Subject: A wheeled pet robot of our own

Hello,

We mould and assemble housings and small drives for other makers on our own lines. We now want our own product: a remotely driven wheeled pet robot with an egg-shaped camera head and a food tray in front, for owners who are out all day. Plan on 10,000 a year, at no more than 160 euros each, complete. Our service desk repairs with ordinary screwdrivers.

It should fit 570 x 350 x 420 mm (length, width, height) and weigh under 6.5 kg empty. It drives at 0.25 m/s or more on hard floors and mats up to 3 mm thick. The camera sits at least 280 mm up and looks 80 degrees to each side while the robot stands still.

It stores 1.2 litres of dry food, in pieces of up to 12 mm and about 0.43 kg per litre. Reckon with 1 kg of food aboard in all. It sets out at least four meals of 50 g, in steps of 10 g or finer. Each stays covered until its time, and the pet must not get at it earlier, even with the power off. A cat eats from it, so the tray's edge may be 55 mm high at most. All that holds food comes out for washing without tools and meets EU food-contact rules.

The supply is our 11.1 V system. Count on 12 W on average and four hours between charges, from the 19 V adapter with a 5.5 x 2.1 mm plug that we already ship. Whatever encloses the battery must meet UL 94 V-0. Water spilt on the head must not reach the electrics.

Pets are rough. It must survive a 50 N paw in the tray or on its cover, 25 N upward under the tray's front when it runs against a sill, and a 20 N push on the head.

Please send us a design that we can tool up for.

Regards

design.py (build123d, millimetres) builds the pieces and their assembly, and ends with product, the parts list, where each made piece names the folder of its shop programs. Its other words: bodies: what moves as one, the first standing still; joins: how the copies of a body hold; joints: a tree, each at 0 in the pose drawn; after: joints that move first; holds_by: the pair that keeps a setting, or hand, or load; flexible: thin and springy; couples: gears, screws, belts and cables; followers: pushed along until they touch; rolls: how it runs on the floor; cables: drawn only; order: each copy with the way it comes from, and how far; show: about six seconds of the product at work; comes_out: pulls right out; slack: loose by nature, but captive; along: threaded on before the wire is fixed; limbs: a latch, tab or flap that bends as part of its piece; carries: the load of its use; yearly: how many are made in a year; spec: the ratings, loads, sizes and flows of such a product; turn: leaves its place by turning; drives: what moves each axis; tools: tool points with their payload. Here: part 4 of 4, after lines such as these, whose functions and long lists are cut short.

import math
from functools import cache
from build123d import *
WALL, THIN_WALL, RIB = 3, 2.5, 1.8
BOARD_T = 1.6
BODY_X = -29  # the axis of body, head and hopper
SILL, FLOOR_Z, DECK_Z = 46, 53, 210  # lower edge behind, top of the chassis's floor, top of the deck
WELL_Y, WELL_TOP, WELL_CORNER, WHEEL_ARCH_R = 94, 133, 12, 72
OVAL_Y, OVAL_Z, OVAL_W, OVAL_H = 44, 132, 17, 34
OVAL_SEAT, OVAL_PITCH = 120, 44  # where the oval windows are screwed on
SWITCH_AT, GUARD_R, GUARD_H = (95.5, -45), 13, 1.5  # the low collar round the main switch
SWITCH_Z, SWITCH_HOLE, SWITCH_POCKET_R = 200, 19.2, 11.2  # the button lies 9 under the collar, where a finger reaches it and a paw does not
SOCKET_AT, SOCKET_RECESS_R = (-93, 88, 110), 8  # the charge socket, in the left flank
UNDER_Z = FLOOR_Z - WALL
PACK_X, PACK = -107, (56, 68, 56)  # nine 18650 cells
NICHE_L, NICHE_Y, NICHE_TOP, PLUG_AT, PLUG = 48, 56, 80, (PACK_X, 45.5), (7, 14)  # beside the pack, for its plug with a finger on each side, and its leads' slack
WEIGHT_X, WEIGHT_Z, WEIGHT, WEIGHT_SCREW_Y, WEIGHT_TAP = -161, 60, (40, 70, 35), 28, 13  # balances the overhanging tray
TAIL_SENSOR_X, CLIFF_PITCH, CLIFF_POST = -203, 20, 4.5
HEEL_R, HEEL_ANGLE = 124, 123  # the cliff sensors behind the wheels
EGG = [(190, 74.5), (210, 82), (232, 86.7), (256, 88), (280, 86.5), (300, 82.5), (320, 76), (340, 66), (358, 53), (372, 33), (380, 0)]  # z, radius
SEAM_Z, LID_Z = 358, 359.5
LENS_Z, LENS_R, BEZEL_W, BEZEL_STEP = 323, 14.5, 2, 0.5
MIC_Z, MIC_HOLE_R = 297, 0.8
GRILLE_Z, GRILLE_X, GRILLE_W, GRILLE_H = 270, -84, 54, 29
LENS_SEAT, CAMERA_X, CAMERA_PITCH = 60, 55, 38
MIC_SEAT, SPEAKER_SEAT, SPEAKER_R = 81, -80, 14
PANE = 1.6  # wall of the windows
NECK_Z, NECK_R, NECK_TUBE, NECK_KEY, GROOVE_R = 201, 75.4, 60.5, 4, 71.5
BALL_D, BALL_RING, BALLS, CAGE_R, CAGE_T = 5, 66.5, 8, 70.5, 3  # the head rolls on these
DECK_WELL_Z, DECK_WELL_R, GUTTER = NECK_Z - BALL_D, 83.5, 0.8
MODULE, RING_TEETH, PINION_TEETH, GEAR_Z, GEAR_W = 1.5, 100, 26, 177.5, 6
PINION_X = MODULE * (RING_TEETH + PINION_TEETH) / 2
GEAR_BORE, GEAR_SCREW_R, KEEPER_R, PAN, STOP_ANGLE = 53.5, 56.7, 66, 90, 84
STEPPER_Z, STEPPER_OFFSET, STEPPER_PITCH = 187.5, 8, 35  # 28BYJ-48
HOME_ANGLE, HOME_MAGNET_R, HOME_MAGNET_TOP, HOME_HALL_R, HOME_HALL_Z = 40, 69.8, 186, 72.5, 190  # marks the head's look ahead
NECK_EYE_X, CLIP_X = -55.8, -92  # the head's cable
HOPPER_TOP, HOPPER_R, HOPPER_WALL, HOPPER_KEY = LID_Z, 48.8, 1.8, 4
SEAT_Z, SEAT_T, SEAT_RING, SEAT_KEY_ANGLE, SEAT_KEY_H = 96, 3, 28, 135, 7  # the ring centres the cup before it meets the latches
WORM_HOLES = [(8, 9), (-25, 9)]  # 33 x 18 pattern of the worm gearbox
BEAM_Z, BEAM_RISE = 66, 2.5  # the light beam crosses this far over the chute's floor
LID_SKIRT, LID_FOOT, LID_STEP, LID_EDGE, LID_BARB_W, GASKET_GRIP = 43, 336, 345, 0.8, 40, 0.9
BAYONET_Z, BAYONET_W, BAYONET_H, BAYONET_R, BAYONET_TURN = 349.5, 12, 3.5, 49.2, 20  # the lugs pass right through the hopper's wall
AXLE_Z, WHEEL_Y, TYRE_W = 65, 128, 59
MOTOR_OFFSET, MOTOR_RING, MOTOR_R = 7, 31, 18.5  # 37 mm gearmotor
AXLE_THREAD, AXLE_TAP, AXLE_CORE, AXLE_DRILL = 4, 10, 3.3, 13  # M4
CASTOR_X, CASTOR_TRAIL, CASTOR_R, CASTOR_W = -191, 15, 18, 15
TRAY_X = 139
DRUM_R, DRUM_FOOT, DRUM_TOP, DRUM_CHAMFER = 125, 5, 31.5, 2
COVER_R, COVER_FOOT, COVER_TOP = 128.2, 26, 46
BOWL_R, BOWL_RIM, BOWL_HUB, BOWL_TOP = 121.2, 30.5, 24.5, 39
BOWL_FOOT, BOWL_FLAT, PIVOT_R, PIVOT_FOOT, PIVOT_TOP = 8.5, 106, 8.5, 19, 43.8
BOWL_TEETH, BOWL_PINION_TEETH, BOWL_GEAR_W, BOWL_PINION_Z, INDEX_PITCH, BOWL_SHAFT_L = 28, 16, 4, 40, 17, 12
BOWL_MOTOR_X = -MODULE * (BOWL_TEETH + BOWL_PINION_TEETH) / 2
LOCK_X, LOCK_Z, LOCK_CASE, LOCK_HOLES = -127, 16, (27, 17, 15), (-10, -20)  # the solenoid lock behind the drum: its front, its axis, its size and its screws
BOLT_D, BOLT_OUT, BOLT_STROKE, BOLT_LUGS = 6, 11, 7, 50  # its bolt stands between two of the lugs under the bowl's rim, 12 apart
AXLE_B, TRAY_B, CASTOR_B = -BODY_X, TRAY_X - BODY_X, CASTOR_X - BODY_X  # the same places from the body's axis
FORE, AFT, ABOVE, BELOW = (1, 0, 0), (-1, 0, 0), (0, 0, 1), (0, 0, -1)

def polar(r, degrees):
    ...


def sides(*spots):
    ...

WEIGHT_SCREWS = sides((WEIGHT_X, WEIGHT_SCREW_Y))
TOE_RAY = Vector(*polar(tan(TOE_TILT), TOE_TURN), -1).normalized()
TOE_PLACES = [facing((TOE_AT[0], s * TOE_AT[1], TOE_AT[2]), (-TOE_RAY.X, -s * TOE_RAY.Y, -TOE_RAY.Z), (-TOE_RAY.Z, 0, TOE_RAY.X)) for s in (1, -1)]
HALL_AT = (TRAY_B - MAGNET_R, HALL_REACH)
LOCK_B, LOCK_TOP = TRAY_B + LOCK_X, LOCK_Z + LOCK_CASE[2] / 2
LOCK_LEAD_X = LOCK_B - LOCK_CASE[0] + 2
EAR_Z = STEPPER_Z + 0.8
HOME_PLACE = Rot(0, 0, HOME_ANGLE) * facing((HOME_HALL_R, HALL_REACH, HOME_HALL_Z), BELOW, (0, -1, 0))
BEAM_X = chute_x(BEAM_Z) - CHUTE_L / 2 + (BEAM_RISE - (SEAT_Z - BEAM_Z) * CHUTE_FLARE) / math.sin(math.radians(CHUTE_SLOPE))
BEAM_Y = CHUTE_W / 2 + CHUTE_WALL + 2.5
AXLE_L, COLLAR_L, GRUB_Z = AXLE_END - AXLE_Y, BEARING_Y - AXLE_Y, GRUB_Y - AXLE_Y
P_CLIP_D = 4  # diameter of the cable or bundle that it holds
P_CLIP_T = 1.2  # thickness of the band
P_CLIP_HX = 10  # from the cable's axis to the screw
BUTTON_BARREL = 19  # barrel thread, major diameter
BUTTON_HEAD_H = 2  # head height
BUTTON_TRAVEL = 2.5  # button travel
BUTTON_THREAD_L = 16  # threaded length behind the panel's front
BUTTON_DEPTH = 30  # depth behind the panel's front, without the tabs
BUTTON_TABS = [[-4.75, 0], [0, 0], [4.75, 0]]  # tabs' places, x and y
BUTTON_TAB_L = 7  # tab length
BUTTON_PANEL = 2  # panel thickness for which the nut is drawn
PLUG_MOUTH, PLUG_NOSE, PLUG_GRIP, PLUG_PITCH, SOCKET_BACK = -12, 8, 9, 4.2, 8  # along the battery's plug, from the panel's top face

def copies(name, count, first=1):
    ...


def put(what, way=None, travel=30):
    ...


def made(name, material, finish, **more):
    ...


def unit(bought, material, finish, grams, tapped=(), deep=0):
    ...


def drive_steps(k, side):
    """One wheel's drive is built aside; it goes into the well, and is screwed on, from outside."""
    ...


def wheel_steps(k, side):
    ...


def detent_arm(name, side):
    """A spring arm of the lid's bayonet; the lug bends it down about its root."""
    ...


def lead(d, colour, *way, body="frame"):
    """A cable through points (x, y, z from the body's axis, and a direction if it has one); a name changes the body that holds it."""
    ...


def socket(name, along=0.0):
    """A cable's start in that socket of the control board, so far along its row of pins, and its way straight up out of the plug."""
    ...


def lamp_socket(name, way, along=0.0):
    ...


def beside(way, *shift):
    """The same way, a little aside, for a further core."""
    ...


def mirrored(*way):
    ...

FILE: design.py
def on(place, *point):
    """That point of a placed part, as a cable's."""
    return tuple((place * Pos(*point)).position)


WHITE, SILVER, SMOKED = "#f4f4f2 plastic", "#b9c2c3 plastic", "#14121f plastic"
WHEEL_GEARMOTOR = "gear motor 37 mm, 12 V, 60 rpm, 0.5 N m, encoder"
WORM_GEARMOTOR = "worm gear motor 12 V 10 rpm, 1 N m, 46 x 32, shaft 6 mm, encoder"
BOWL_GEARMOTOR = "gear motor 25 mm, 12 V, 10 rpm, 0.4 N m, shaft 4 mm, encoder"
PUSH_SWITCH = "panel push button 19 mm, latching, flush, 5 A, with knurled nut"
CHARGE_SOCKET = "panel charge socket 5.5 x 2.1 mm, thread M8 x 1, with knurled nut"
SOLENOID_LOCK = "solenoid bolt lock 12 V 0.35 A, closed case 27 x 17 x 15, bolt 6 mm, stroke 7, spring return"
PAN_STEPPER = "geared stepper motor 28BYJ-48, 5 V 0.2 A, 1:64, 0.034 N m"
SWIVEL_CASTOR = "swivel castor, top plate 32 x 39, 36 x 15 rubber, 15 kg"
SCREWS = {"TAPPING 2.9x9.5": ("Scoop", "Nose", "Deck", "Castor", "Gear", "Board", "Door"), "TAPPING 2.9x16": ("Seat",), "TAPPING 2.9x13": ("Side", "Lug", "Carrier", "Head"), "TAPPING 2.9x19": ("Lamp",), "TAPPING 3.5x9.5": ("Stepper", "Clip"),
          "TAPPING 2.2x6.5": ("Hall", "Cliff", "Front cliff"), "TAPPING 2.2x8": ("Oval",), "TAPPING 2.2x13": ("Camera",),
          "ISO7045 M3x5": ("Motor", "Lock"), "ISO7045 M3x6": ("Bowl motor",), "ISO7045 M4x20": ("Weight",)}  # every metric screw has a locking patch
TO_WHEEL = [(-70, 60, 141), (-54, 72, 120), (-43, 71, 92), (-21, 61, 78), (-8, 44, 82), (5, 35, 83), (AXLE_B - 7.5, WELL_Y - 61, AXLE_Z + 18, FORE)]  # long enough to draw the motor out and unplug it
TO_EYE = [(-36, 66, 142), (20, 68, 134), (80, 52, OVAL_Z), (OVAL_SEAT - PANE - BOARD_T - 4, OVAL_Y, OVAL_Z, FORE)]
TO_TOE = [(-34, 69, 147), (-10, 70, 148), (20, 80, 153), (56, 86, 161), (*on(TOE_PLACES[0], 0, 0, 13), tuple(TOE_RAY)), (*on(TOE_PLACES[0], 0, 0, BOARD_T + 4), tuple(TOE_RAY))]
TO_HEEL = [(-86, 66, 140), (-72, 76, 126), (-66, 90, 92), (*polar(HEEL_R, HEEL_ANGLE), FLOOR_Z + CLIFF_POST + 5.6, BELOW)]
TO_SWITCH = [(-92, 56, 147), (-40, 68, 153), (20, 68, 152), (70, 42, 148), (92, -6, 142), (SWITCH_AT[0], -34, 144), (*SWITCH_AT, SWITCH_Z - BUTTON_DEPTH - BUTTON_TAB_L + 1, ABOVE)]
TO_CHARGE = [(-74, -42, 147), (-78, 10, 151), (-72, 58, 147), (-58, 80, 130), (-64, SOCKET_AT[1], SOCKET_AT[2] + 2), (SOCKET_AT[0] + 13, *SOCKET_AT[1:], AFT)]  # slack, to plug it before the rear shell goes on
TO_STEPPER = [(-50, 44, 150), (0, 62, 160), (70, 50, 162), (112, 28, 172), (123, 16, 190), (PINION_X + 23, 7.3, STEPPER_Z + 13, (-0.3, -1, 0.3))]
TO_NOSE = [(-54, -54, 142), (-20, -62, 128), (40, -56, 120), (90, -30, 130), (122, -11, 136), (TRAY_B + BOWL_MOTOR_X, -8.5, FLOOR_Z + 65, BELOW)]
TO_BEAM = [(-20, 58, 124), (30, 56, 110), (BEAM_X + 4, 52, 92), (BEAM_X + 3, 42, 72), (BEAM_X, BEAM_Y + 3.5, BEAM_Z, (0, -1, 0))]
TO_LOCK = [(-51, -45, 139), (-32, -60, 122), (-16, -60, 96), (-4, -38, 76), (10, -22, 73), (LOCK_LEAD_X, -4, 57), (LOCK_LEAD_X, 0, 40, BELOW), (LOCK_LEAD_X, 0, LOCK_TOP, BELOW)]
TO_SPEAKER = [(48, -52, 226), (0, -60, 236), (-48, -36, 250), (-66, -8, 259)]
TO_CLIP = [(-114, 4, 150), (-108, 22, 168), *((CLIP_X - P_CLIP_HX, y, EAR_Z - P_CLIP_T - P_CLIP_D / 2, (0, -1, 0)) for y in (6, -6))]
NECK_LOOP = [(-102, -32, 173), (-94, -60, 160), (-70, -68, 156), (-56, -46, 157), (-57, -16, 159)]  # slack for the head's whole turn
POLES, PACK_CORES = (("red", -1), ("black", 1)), ((2.2, "black", -1), (1.1, "white", 0), (2.2, "red", 1))  # the white one is the thermistor's
PLUG_Z = NICHE_TOP + THIN_WALL
DETENTS = (("left detent", 1), ("right detent", -1))

product = {
    "name": "Egg-head wheeled pet robot",
    "yearly": 10000,
    "pieces": {
        **made("Chassis", "PC-ABS V0", WHITE), **made("Body front", "ABS", WHITE), **made("Body rear", "ABS", WHITE), **made("Deck", "ABS", SILVER), **made("Battery door", "PC-ABS V0", WHITE),
        **made("Head front", "ABS", WHITE), **made("Head rear", "ABS", WHITE), **made("Lid", "ABS", WHITE), **made("Lid gasket", "silicone", "light grey plastic"),
        **made("Oval window", "PC", "#2a2845 plastic"), **made("Lens window", "PC", "#151515 plastic"), **made("Arch window", "PC", SMOKED),
        **made("Neck", "acetal (POM)", WHITE), **made("Thrust ring", "acetal (POM)", "black plastic"), **made("Ring gear", "acetal (POM)", "black plastic"), **made("Pinion", "PA6", "#e6dfc8 plastic"),
        **made("Hopper", "PP", "#e9eeee plastic"), **made("Guide tube", "PP", WHITE), **made("Metering cup", "copolyester", "light grey plastic"), **made("Hopper seat", "copolyester", "light grey plastic"), **made("Chute", "copolyester", "#e9eeee plastic"),
        **made("Rotor pin", "stainless steel 303", "stainless steel"), **made("Rotor hub", "acetal (POM)", WHITE), **made("Stirrer", "acetal (POM)", WHITE), **made("Paddle ring", "silicone", "#e08a2c plastic"),
        **made("Tray cover", "ABS", WHITE), **made("Wiper", "TPU", WHITE), **made("Tray base", "ABS", WHITE), **made("Bowl", "PP", WHITE), **made("Bowl gear", "acetal (POM)", WHITE), **made("Bowl pinion", "PA6", "#e6dfc8 plastic"),
        **made("Tail weight", "mild steel S235", "zinc steel", threads=[{"male": False, "d": 4, "pitch": 0.7, "from": [0, y, 0], "to": [0, y, WEIGHT_TAP]} for _, y in WEIGHT_SCREWS]),
        **made("Tyre", "rubber NR", "black rubber"), **made("Rim", "ABS", WHITE), **made("Bearing carrier", "PA6-GF30", "black plastic"), **made("Motor plate", "steel DC01", "zinc steel"),
        **made("Axle", "stainless steel 303", "stainless steel", threads=[{"male": False, "d": AXLE_THREAD, "pitch": 0.7, "from": [0, 0, AXLE_L], "to": [0, 0, AXLE_L - AXLE_TAP]}]),
        **made("Control board", "FR4", "green"), **made("Lamp board", "FR4", "black"),
        "Wheel motor": unit(WHEEL_GEARMOTOR, "steel", "zinc steel", 170, [(x, y - MOTOR_OFFSET) for x, y in (polar(MOTOR_RING / 2, 30 + 60 * k) for k in range(6))], 3), "Wheel motor shaft": unit(WHEEL_GEARMOTOR, "steel", "steel", 7),
        "Rotor motor": unit(WORM_GEARMOTOR, "zinc alloy", "zinc alloy", 155, sides(*WORM_HOLES), 5), "Rotor motor shaft": unit(WORM_GEARMOTOR, "steel", "steel", 8.6),
        "Bowl motor": unit(BOWL_GEARMOTOR, "steel", "zinc steel", 104, sides((0, INDEX_PITCH / 2)), 4), "Bowl motor shaft": unit(BOWL_GEARMOTOR, "steel", "steel", 2),
        "Bowl lock": unit(SOLENOID_LOCK, "zinc steel", "zinc steel", 28, [(x, 0) for x in LOCK_HOLES], 3.5), "Lock bolt": unit(SOLENOID_LOCK, "nickel-plated steel", "steel", 6),
        "Pan stepper": unit(PAN_STEPPER, "zinc steel", "zinc steel", 40), "Pan stepper shaft": unit(PAN_STEPPER, "steel", "steel", 2),
        "Castor plate": unit(SWIVEL_CASTOR, "zinc steel", "zinc steel", 22), "Castor fork": unit(SWIVEL_CASTOR, "zinc steel", "#f0f0f0 paint", 28), "Castor wheel": unit(SWIVEL_CASTOR, "rubber", "black rubber", 15),
        "Bearing inner ring": {"bought": "BEARING 608"}, "Bearing outer ring": {"bought": "BEARING 608"},
        "Circlip": {**unit("bore circlip DIN 472 22 x 1, groove 23 x 1.1", "spring steel", "blackened spring steel", 1), "flexible": True},
        "Cable clip": {**unit("nylon P-clip 4 mm, 10 wide, M4, black", "PA6", "black plastic", 0.5), "flexible": True},
        "Battery pack": unit("lithium-ion battery pack 3S3P 18650, 11.1 V 6.6 Ah, with protection board and thermistor", "cells in shrink sleeve", "blue plastic", 440),
        "Foam pad": unit("self-adhesive foam pad 16 x 50", "foam", "black", 0.5),
        "Battery socket": unit("snap-in panel connector, 3 poles, 9 A, keyed, UL 94 V-0", "PA6", "#e6dfc8 plastic", 2), "Battery plug": unit("cable plug, 3 poles, 9 A, keyed, on the pack's leads", "PA6", "#e6dfc8 plastic", 2),
        "Main switch": {**unit(PUSH_SWITCH, "stainless steel 304", "stainless steel", 21.6), "threads": [{"male": True, "d": BUTTON_BARREL, "pitch": 1, "from": [0, 0, 0], "to": [0, 0, -BUTTON_THREAD_L]}]},
        "Switch button": unit(PUSH_SWITCH, "stainless steel 304", "stainless steel", 3.6),
        "Switch nut": {**unit(PUSH_SWITCH, "nickel brass", "nickel", 6.7), "threads": [{"male": False, "d": BUTTON_BARREL, "pitch": 1, "from": [0, 0, -BUTTON_PANEL], "to": [0, 0, -BUTTON_PANEL - 5]}]},
        "Charge socket": {**unit(CHARGE_SOCKET, "nickel brass", "nickel", 3), "threads": [{"male": True, "d": 8, "pitch": 1, "from": [0, 0, 0], "to": [0, 0, -8]}]},
        "Socket nut": {**unit(CHARGE_SOCKET, "nickel brass", "nickel", 3.4), "threads": [{"male": False, "d": 8, "pitch": 1, "from": [0, 0, 0], "to": [0, 0, 4]}]},
        "Camera module": unit("Wi-Fi camera module 1080p, 5 V 2 W, M12 lens 130 degrees, chip aerial", "FR4", "black plastic", 16),
        "Microphone": unit("electret microphone 6 mm with pins, 2 V", "aluminium", "aluminium", 0.3),
        "Speaker": unit("loudspeaker 28 mm, 8 ohm 0.5 W", "zinc steel", "zinc steel", 6),
        "Obstacle sensor": unit("infrared distance sensor module 3.3 V 15 mA, 2 to 50 cm", "FR4", "black plastic", 3),
        "Cliff sensor": unit("infrared cliff sensor module 3.3 V 15 mA, 0.5 to 8 cm", "FR4", "black plastic", 2),
        "Front cliff sensor": unit("infrared distance sensor module 3.3 V 15 mA, 2 to 50 cm, narrow beam", "FR4", "black plastic", 2),
        "Hall module": unit("Hall switch module 3.3 V, 3 mT", "FR4", "green plastic", 0.6),
        "Beam emitter": unit("infrared diode 3 mm, 940 nm, 20 mA", "epoxy", "clear", 0.15), "Beam receiver": unit("phototransistor 3 mm, 940 nm", "epoxy", "black plastic", 0.15),
        "Magnet": {"bought": "MAGNET 6x3"}, "Pan magnet": {"bought": "MAGNET 4x2"}, "Ball": {"bought": "BALL 5", "material": "stainless steel 420", "finish": "stainless steel"},
        "Wheel screw": {"bought": "ISO7045 M4x12", "finish": "blackened steel"}, "Wheel washer": {"bought": "ISO7089 M4", "finish": "blackened steel"},
        **{f"{use} screw": {"bought": size, "material": "stainless steel 304", "finish": "stainless steel"} for use, size in (("Rotor motor", "ISO10642 M3x6"), ("Set", "ISO4026 M3x3"))},  # near the food
        **{f"{use} screw": {"bought": size} for size, uses in SCREWS.items() for use in uses},
    },
    "bodies": {
        "frame": ["Chassis-1"],
        **{f"{name} wheel": [f"{piece}-{k}" for piece in ("Rim", "Tyre", "Axle", "Set screw", "Wheel screw", "Wheel washer", "Bearing inner ring", "Wheel motor shaft")] for k, name in ((1, "left"), (2, "right"))},
        "castor fork": ["Castor fork-1"],
        "castor wheel": ["Castor wheel-1"],
        "head": ["Head front-1", "Head rear-1", "Neck-1", "Ring gear-1", "Pan magnet-1", "Lens window-1", "Arch window-1", "Camera module-1", "Lamp board-1", "Microphone-1", "Speaker-1",
                 *copies("Head screw", 4), *copies("Gear screw", 4), *copies("Camera screw", 2), *copies("Lamp screw", 2)],
        "ball cage": ["Thrust ring-1", *copies("Ball", BALLS)],
        "lid": ["Lid-1", "Lid gasket-1"],
        "pinion": ["Pinion-1", "Pan stepper shaft-1"],
        "rotor": ["Rotor hub-1", "Paddle ring-1", "Stirrer-1", "Rotor pin-1", "Set screw-3", "Rotor motor shaft-1"],
        "bowl": ["Bowl-1", "Bowl gear-1", "Magnet-1"],
        "bowl pinion": ["Bowl pinion-1", "Bowl motor shaft-1"],
        "bolt": ["Lock bolt-1"],
        "button": ["Switch button-1"],
    },
    "joins": [
        ["Pinion-1", "Pan stepper shaft-1", "press"], ["Bowl pinion-1", "Bowl motor shaft-1", "press"], ["Stirrer-1", "Rotor hub-1", "press"], ["Pan magnet-1", "Ring gear-1", "press"], ["Battery plug-1", "Battery socket-1", "press"],
        *([f"Tyre-{k}", f"Rim-{k}", "press"] for k in (1, 2)), ["Paddle ring-1", "Rotor hub-1", "press"], ["Lid gasket-1", "Lid-1", "press"],  # rubber, stretched on
        ["Magnet-1", "Bowl-1", "overmould"],  # bought blank and magnetised in the finished bowl
        ["Wiper-1", "Tray cover-1", "overmould"], ["Bowl gear-1", "Bowl-1", "press"], ["Tray cover-1", "Tray base-1", "rests"], ["Metering cup-1", "Hopper seat-1", "snap"],
        *([f"Circlip-{k}", f"Bearing carrier-{k}", "snap"] for k in (1, 2)), ["Hopper-1", "Metering cup-1", "snap"], ["Tray base-1", "Chassis-1", "snap"], ["Battery socket-1", "Chassis-1", "snap"],
        ["Beam emitter-1", "Chute-1", "glue"], ["Beam receiver-1", "Chute-1", "glue"], ["Microphone-1", "Head front-1", "glue"], ["Speaker-1", "Head rear-1", "glue"], ["Foam pad-1", "Chassis-1", "glue"],
    ],
    "joints": [
        {"name": "left wheel", "type": "hinge", "on": "frame", "moves": "left wheel", "at": [0, WHEEL_Y, AXLE_Z], "axis": [0, 1, 0]},
        {"name": "right wheel", "type": "hinge", "on": "frame", "moves": "right wheel", "at": [0, -WHEEL_Y, AXLE_Z], "axis": [0, 1, 0]},
        {"name": "castor swivel", "type": "hinge", "on": "frame", "moves": "castor fork", "at": [CASTOR_X, 0, UNDER_Z - 5], "axis": [0, 0, 1]},
        {"name": "castor roll", "type": "hinge", "on": "castor fork", "moves": "castor wheel", "at": [CASTOR_X - CASTOR_TRAIL, 0, CASTOR_R], "axis": [0, 1, 0]},
        {"name": "head pan", "type": "hinge", "on": "frame", "moves": "head", "at": [BODY_X, 0, NECK_Z], "axis": [0, 0, 1], "range": [-PAN, PAN]},
        {"name": "ball cage", "type": "hinge", "on": "frame", "moves": "ball cage", "at": [BODY_X, 0, DECK_WELL_Z], "axis": [0, 0, 1], "slack": True},
        {"name": "pan pinion", "type": "hinge", "on": "frame", "moves": "pinion", "at": [BODY_X + PINION_X, 0, STEPPER_Z], "axis": [0, 0, 1]},
        {"name": "lid", "type": "turn-slide", "on": "frame", "moves": "lid", "at": [BODY_X, 0, LID_Z], "axis": [0, 0, 1], "range": {"turn": [0, BAYONET_TURN], "slide": [0, HOPPER_TOP - LID_FOOT - 2]},
         "after": {"lid.turn": BAYONET_TURN}, "comes_out": True, "holds_by": ["Lid gasket-1", "Hopper-1"]},
        {"name": "food rotor", "type": "hinge", "on": "frame", "moves": "rotor", "at": [BODY_X, 0, SEAT_Z], "axis": [0, 0, 1]},
        {"name": "bowl index", "type": "hinge", "on": "frame", "moves": "bowl", "at": [TRAY_X, 0, BOWL_RIM], "axis": [0, 0, 1], "after": {"bowl lock": BOLT_STROKE}},
        {"name": "bowl lock", "type": "slide", "on": "frame", "moves": "bolt", "at": [TRAY_X + LOCK_X, 0, LOCK_Z], "axis": [-1, 0, 0], "range": [0, BOLT_STROKE]},
        {"name": "bowl pinion", "type": "hinge", "on": "frame", "moves": "bowl pinion", "at": [TRAY_X + BOWL_MOTOR_X, 0, FLOOR_Z], "axis": [0, 0, 1]},
        {"name": "stop button", "type": "slide", "on": "frame", "moves": "button", "at": [BODY_X + SWITCH_AT[0], SWITCH_AT[1], SWITCH_Z + BUTTON_HEAD_H], "axis": [0, 0, -1], "range": [0, BUTTON_TRAVEL], "holds_by": ["Main switch-1", "Switch button-1"]},
    ],
    "limbs": [detent_arm(name, side) for name, side in DETENTS],
    "followers": [{"joint": name, "between": [name, "Lid-1"], "toward": -1} for name, _ in DETENTS],
    "couples": [{"follows": "pan pinion", "drive": "head pan", "ratio": -RING_TEETH / PINION_TEETH, "between": ["Pinion-1", "Ring gear-1"]},
                {"follows": "bowl pinion", "drive": "bowl index", "ratio": -BOWL_TEETH / BOWL_PINION_TEETH, "between": ["Bowl pinion-1", "Bowl gear-1"]}],
    "drives": [
        *({"joint": f"{name} wheel", "by": [f"Wheel motor-{k}", f"Wheel motor shaft-{k}"], "rated": 0.5, "peak": 1.2, "speed": 280} for k, name in ((1, "left"), (2, "right"))),
        {"joint": "head pan", "by": ["Pan stepper-1", "Pan stepper shaft-1"], "rated": 0.08, "peak": 0.12, "speed": 20},
        {"joint": "food rotor", "by": ["Rotor motor-1", "Rotor motor shaft-1"], "rated": 1, "peak": 1.5, "speed": 44},
        {"joint": "bowl index", "by": ["Bowl motor-1", "Bowl motor shaft-1"], "rated": 0.5, "peak": 0.55, "speed": 24},  # the clutch passes no more
        {"joint": "bowl lock", "by": ["Bowl lock-1", "Lock bolt-1"], "rated": 0.8, "peak": 0.8, "speed": 100},  # the pull at the start of its stroke
    ],
    "tools": [{"on": "Hopper-1", "at": [BODY_X, 0, DECK_Z], "payload_kg": 0.7}, {"on": "Bowl-1", "at": [TRAY_X, 0, BOWL_RIM], "payload_kg": 0.3}],
    "rolls": {"along": [1, 0, 0], "wheels": [["left wheel", "Tyre-1"], ["right wheel", "Tyre-2"], ["castor roll", "Castor wheel-1"]]},
    # Rails: the pack gives 11.1 V (12.6 full) through a 5 A fuse and the main switch on the deck, which cuts every drive.
    # A 19 V adapter, clamped by a suppressor diode, feeds the board's charger (2 A, 12.6 V), which stops by itself when the pack is full or its thermistor is outside 0 to 40 C; while it is plugged in, the wheels are locked out.
    # 11.1 V, 5 A: four DRV8871 bridges, for the wheels (limit 1.4 A each, cables "left wheel", "right wheel"), the rotor (0.6 A, "rotor") and the bowl (0.3 A, "bowl"); the limits spare the gears, and a bridge shorts its motor to brake it.
    # From the same rail a MOSFET with a freewheel diode draws the bowl's lock (0.35 A, "lock"), for as long as the bowl turns.
    # 5 V, 2 A, step-down converter, which stops when the pack is down to 8.9 V and starts again at 9.3 V: pan stepper (0.2 A, four MOSFETs, "stepper") and head (0.7 A, "head"), whose lamp board feeds camera, infrared lamps, microphone and speaker.
    # 3.3 V, 0.4 A, regulator: microcontroller, four encoders (in their motors' cables, to timers), two obstacle and five cliff sensors (to converter inputs), the Hall switches of bowl and head and the light beam (to inputs).
    "cables": [
        *(lead(d, colour, *socket("battery", 4 * k), (-120, 27 + 4 * k, 140), (-125, PLUG_AT[1] - 3 + 4 * k, 124), (-116, PLUG_AT[1] + 4 * k, 107), (*beside([(*PLUG_AT, PLUG_Z + SOCKET_BACK)], 0, PLUG_PITCH * k, 0)[0], BELOW)) for d, colour, k in PACK_CORES),

        *(lead(d, colour, *beside([(*PLUG_AT, PLUG_Z + PLUG_MOUTH - PLUG_GRIP, BELOW), (PACK_X + 10, PLUG_AT[1], UNDER_Z + 2, FORE), (PACK_X + 21, PLUG_AT[1], UNDER_Z + 12, ABOVE)], 0, PLUG_PITCH * k, 0),
               (PACK_X + 21, PACK[1] / 2, NICHE_TOP - 6 + 3 * k, (0, -1, 0))) for d, colour, k in PACK_CORES),  # the pack's own leads
        *(lead(2.2, "red", *socket("switch", 2 * s), *beside(TO_SWITCH, *tab, 0)) for s, tab in zip((-1, 1), BUTTON_TABS)),
        *(lead(1.8, colour, *socket("charge", 1.25 * s), *beside(TO_CHARGE, 0, 2 * s, 0)) for colour, s in POLES),
        lead(3.5, "grey", *socket("left wheel"), *TO_WHEEL),  # six cores: motor and encoder
        lead(3.5, "grey", *socket("right wheel"), *mirrored(*TO_WHEEL)),
        lead(3.5, "grey", *socket("rotor"), (-55, 22, 141), (-48.5, 33, 127, BELOW), (-56, 32, 108), (-69, 22, 99), (-70, 7, SEAT_Z - 4.5, (0, -1, 0))),
        *(lead(1.1, colour, *socket("stepper", 2.5 * k), *beside(TO_STEPPER, 0, 0, 1.2 * k)) for k, colour in enumerate(("red", "orange", "yellow", "pink", "blue"), -2)),
        lead(3.5, "grey", *socket("bowl"), *TO_NOSE),
        *(lead(1.1, colour, *socket("lock", s), *beside(TO_LOCK, 0, s, 0)) for colour, s in POLES),
        lead(2.2, "grey", *socket("left eye"), (-82, 58, 144), *TO_EYE),  # three cores, as for all the sensor modules
        lead(2.2, "grey", *socket("right eye"), (-56, -22, 146), *mirrored(*TO_EYE)),
        lead(2.2, "grey", *socket("tail"), (-123, -13, 141), (-150, -10, 122), (-185, -4, 100), (TAIL_SENSOR_X, 0, FLOOR_Z + CLIFF_POST + 5.6, (-0.3, 0, -1))),
        lead(2.2, "grey", *socket("left toe"), (-64, 65, 144), *TO_TOE),
        lead(2.2, "grey", *socket("right toe"), (-54, -34, 147), *mirrored(*TO_TOE)),
        lead(2.2, "grey", *socket("left heel"), *TO_HEEL),
        lead(2.2, "grey", *socket("right heel"), *mirrored(*TO_HEEL)),
        lead(2.2, "grey", *socket("bowl home"), (-50, -40, 141), (-30, -54, 130), (10, -60, 114), (70, -48, 108), (104, 0, 100), (134, 22, 84), (HALL_AT[0], HALL_AT[1] + 10, 60, BELOW), (HALL_AT[0], HALL_AT[1] + 7.8, UNDER_Z - 1, (0, -0.5, -1))),
        lead(2.2, "grey", *socket("pan home"), (-48, 56, 146), (-16, 68, 160), (6, 82, 171), (22, 82, 186), (*on(HOME_PLACE, -7, 0, 0.5), (*polar(1, HOME_ANGLE - 90), 0))),
        *(lead(1.1, colour, *socket("beam", s - 2), (-57 + s, 54, 140), *beside(TO_BEAM, 1.27 * s, 0, 0)) for colour, s in POLES),
        *(lead(1.1, colour, *socket("beam", s + 2), *beside([(-62, 36, 144), (-58, 0, 149), (-46, -42, 144), *mirrored(*TO_BEAM)], 1.27 * s, 0, 0)) for colour, s in POLES),
        lead(P_CLIP_D, "black", *socket("head"), *TO_CLIP, *NECK_LOOP, "head", (NECK_EYE_X, 0, GEAR_Z - 2, ABOVE), (NECK_EYE_X, 0, NECK_Z + 2, ABOVE), (-46, 32, 226), (-5, 58, 230), (34, 58, 227), (55, 53, 225), lamp_socket("body", (0, -1, 0))),  # four cores
        lead(3.5, "grey", lamp_socket("camera", ABOVE), (57, 28, 275), (53, 30, 298), (CAMERA_X - 3, 21, LENS_Z - 11, (0, -1, 0.3)), body="head"),  # eight cores
        *(lead(1, colour, lamp_socket("microphone", ABOVE, 0.6 * s), *beside([(57, -24, 276), (62, -8, 294), (MIC_SEAT - 4, 0, MIC_Z, FORE)], 0, -1.27 * s, 0), body="head") for colour, s in POLES),
        *(lead(1.1, colour, lamp_socket("speaker", (0, -1, 0), 0.6 * s), *beside(TO_SPEAKER, 0, 0, -0.6 * s), (SPEAKER_SEAT + 4, 2 * s, GRILLE_Z - 8.8, AFT), body="head") for colour, s in POLES),
    ],
    "order": [
        put("Chassis-1"), put(["Castor plate-1", "Castor fork-1", "Castor wheel-1"], BELOW), put(copies("Castor screw", 4), BELOW, 12),
        put("Tail weight-1", ABOVE), put(copies("Weight screw", 2), BELOW), put("Battery socket-1", ABOVE),
        put(copies("Cliff sensor", 3), ABOVE), put(copies("Cliff screw", 6), ABOVE), put("Hall module-1", BELOW), put("Hall screw-1", BELOW),
        put(copies("Front cliff sensor", 2), ABOVE), *(put(f"Front cliff screw-{k}", (round(v, 3) for v in place.z_axis.direction)) for k, place in enumerate(TOE_PLACES, 1)),
        put(["Bowl lock-1", "Lock bolt-1"], BELOW), put(copies("Lock screw", 2), ABOVE, 40),
        put(["Bowl motor-1", "Bowl motor shaft-1"], ABOVE), put(copies("Bowl motor screw", 2), BELOW), put("Bowl pinion-1", BELOW),
        *drive_steps(1, 1), *drive_steps(2, -1),
        {"group": "chute", "steps": [put("Chute-1"), put("Beam emitter-1", (0, 1, 0)), put("Beam receiver-1", (0, -1, 0))]}, put("@chute", ABOVE, 70),
        {"group": "seat", "steps": [put("Hopper seat-1"), put(["Rotor motor-1", "Rotor motor shaft-1"], BELOW), put(copies("Rotor motor screw", 4), ABOVE), put("Rotor pin-1", ABOVE), put("Set screw-3", FORE, 10)]},
        put("@seat", ABOVE, 130), put("Guide tube-1", ABOVE, 100), put(copies("Seat screw", 4), ABOVE), put("Control board-1", ABOVE), put(copies("Board screw", 4), ABOVE),
        {"group": "front", "steps": [put("Body front-1"), put(copies("Oval window", 2), AFT), put(copies("Obstacle sensor", 2), AFT), put(copies("Oval screw", 4), AFT)]},
        put("@front", FORE, 200), put(copies("Lug screw", 2), AFT), put(copies("Nose screw", 2), BELOW),
        {"group": "back of head", "steps": [put("Head rear-1"), put("Speaker-1", FORE)]},
        {"group": "head", "steps": [put("Head front-1"), put("Microphone-1", AFT), put(["Lens window-1", "Arch window-1"], AFT, 40), put(["Camera module-1", "Lamp board-1"], AFT), put(copies("Camera screw", 2) + copies("Lamp screw", 2), AFT),
                                    put("Neck-1", AFT, 90), put("@back of head", AFT, 90), put(copies("Head screw", 4), AFT, 70)]},
        {"group": "ring gear", "steps": [put("Ring gear-1"), put("Pan magnet-1", ABOVE)]},
        {"group": "deck", "steps": [put("Deck-1"), put(["Main switch-1", "Switch button-1"], ABOVE, 45), put("Switch nut-1", BELOW, 45), put("Hall module-2", BELOW), put("Hall screw-2", BELOW),
                                    put(["Pan stepper-1", "Pan stepper shaft-1"], BELOW, 50), put(copies("Stepper screw", 2), BELOW), put("Pinion-1", BELOW), put("Thrust ring-1", ABOVE), put(copies("Ball", BALLS), ABOVE),
                                    put("@head", ABOVE, 40), put("@ring gear", BELOW, 40), put(copies("Gear screw", 4), BELOW), put("Cable clip-1", BELOW), put("Clip screw-1", BELOW)]},
        put("@deck", ABOVE, 205), put(copies("Deck screw", 4), BELOW, 70),  # every lead is plugged into the board through the open back
        {"group": "rear", "steps": [put("Body rear-1"), put("Charge socket-1", AFT), put("Socket nut-1", FORE)]},
        put("@rear", AFT, 260), put(copies("Side screw", 2), AFT, 110), put(copies("Scoop screw", 2), AFT, 45),
        put("Foam pad-1", BELOW, 70), put("Battery pack-1", BELOW, 70), put("Battery plug-1", BELOW, 40), put("Battery door-1", BELOW), put(copies("Door screw", 2), BELOW),
        *wheel_steps(1, 1), *wheel_steps(2, -1),
        {"group": "bowl", "steps": [put("Magnet-1"), put("Bowl-1", ABOVE), put("Bowl gear-1", ABOVE)]},  # moulded over the magnet
        {"group": "cover", "steps": [put("Tray cover-1"), put("Wiper-1", BELOW)]},  # moulded on
        {"group": "tray", "steps": [put("Tray base-1"), put("@bowl", ABOVE, 45), put("@cover", ABOVE)]}, put("@tray", FORE, 180),
        {"group": "rotor", "steps": [put("Rotor hub-1"), put("Paddle ring-1", ABOVE, 45), put("Stirrer-1", ABOVE)]},
        {"group": "hopper", "steps": [put("Metering cup-1"), put("@rotor", ABOVE), put("Hopper-1", ABOVE, 90)]}, put("@hopper", ABOVE, 270),
        {"group": "lid", "steps": [put("Lid-1"), put("Lid gasket-1", BELOW)]}, {**put("@lid", ABOVE), "turn": {"at": [BODY_X, 0, LID_Z], "axis": [0, 0, 1], "angle": BAYONET_TURN}},
    ],
    "show": [
        {"move": {"head pan": 60}, "seconds": 0.8}, {"move": {"head pan": -60}, "seconds": 1.2}, {"move": {"head pan": 0, "roll": 300}, "seconds": 1.5},
        {"move": {"bowl lock": BOLT_STROKE}, "seconds": 0.2}, {"move": {"bowl index": 16}, "seconds": 0.4}, {"move": {"food rotor": 240, "bowl index": 56}, "seconds": 1, "steady": True}, {"move": {"bowl index": 216}, "seconds": 1.4},  # the pocket passes under the chute, and fills evenly
        {"move": {"bowl lock": 0}, "seconds": 0.2},
    ],
    "carries": [{"on": ["Hopper-1"], "newtons": 10}],
    "spec": {"size": [515, 315, 380], "grams": 5000, "volts": 11.1, "watts": 12, "run_hours": 4,
             "loads": [{"on": "Bowl-1", "newtons": 50, "way": BELOW, "at": [TRAY_X + 70, 0, BOWL_FOOT + THIN_WALL]},  # a paw in the open pocket
                       {"on": "Tray cover-1", "newtons": 50, "way": BELOW, "at": [TRAY_X + 40, 100, COVER_TOP]},  # and on the cover
                       {"on": "Tray base-1", "newtons": 25, "way": ABOVE, "at": [TRAY_X + 100, 0, DRUM_FOOT]},  # the tray's front runs onto a sill
                       {"on": "Head front-1", "newtons": 20, "way": AFT, "at": [BODY_X + EGG[3][1], 0, EGG[3][0] + 30]}]},  # a push on the head
}
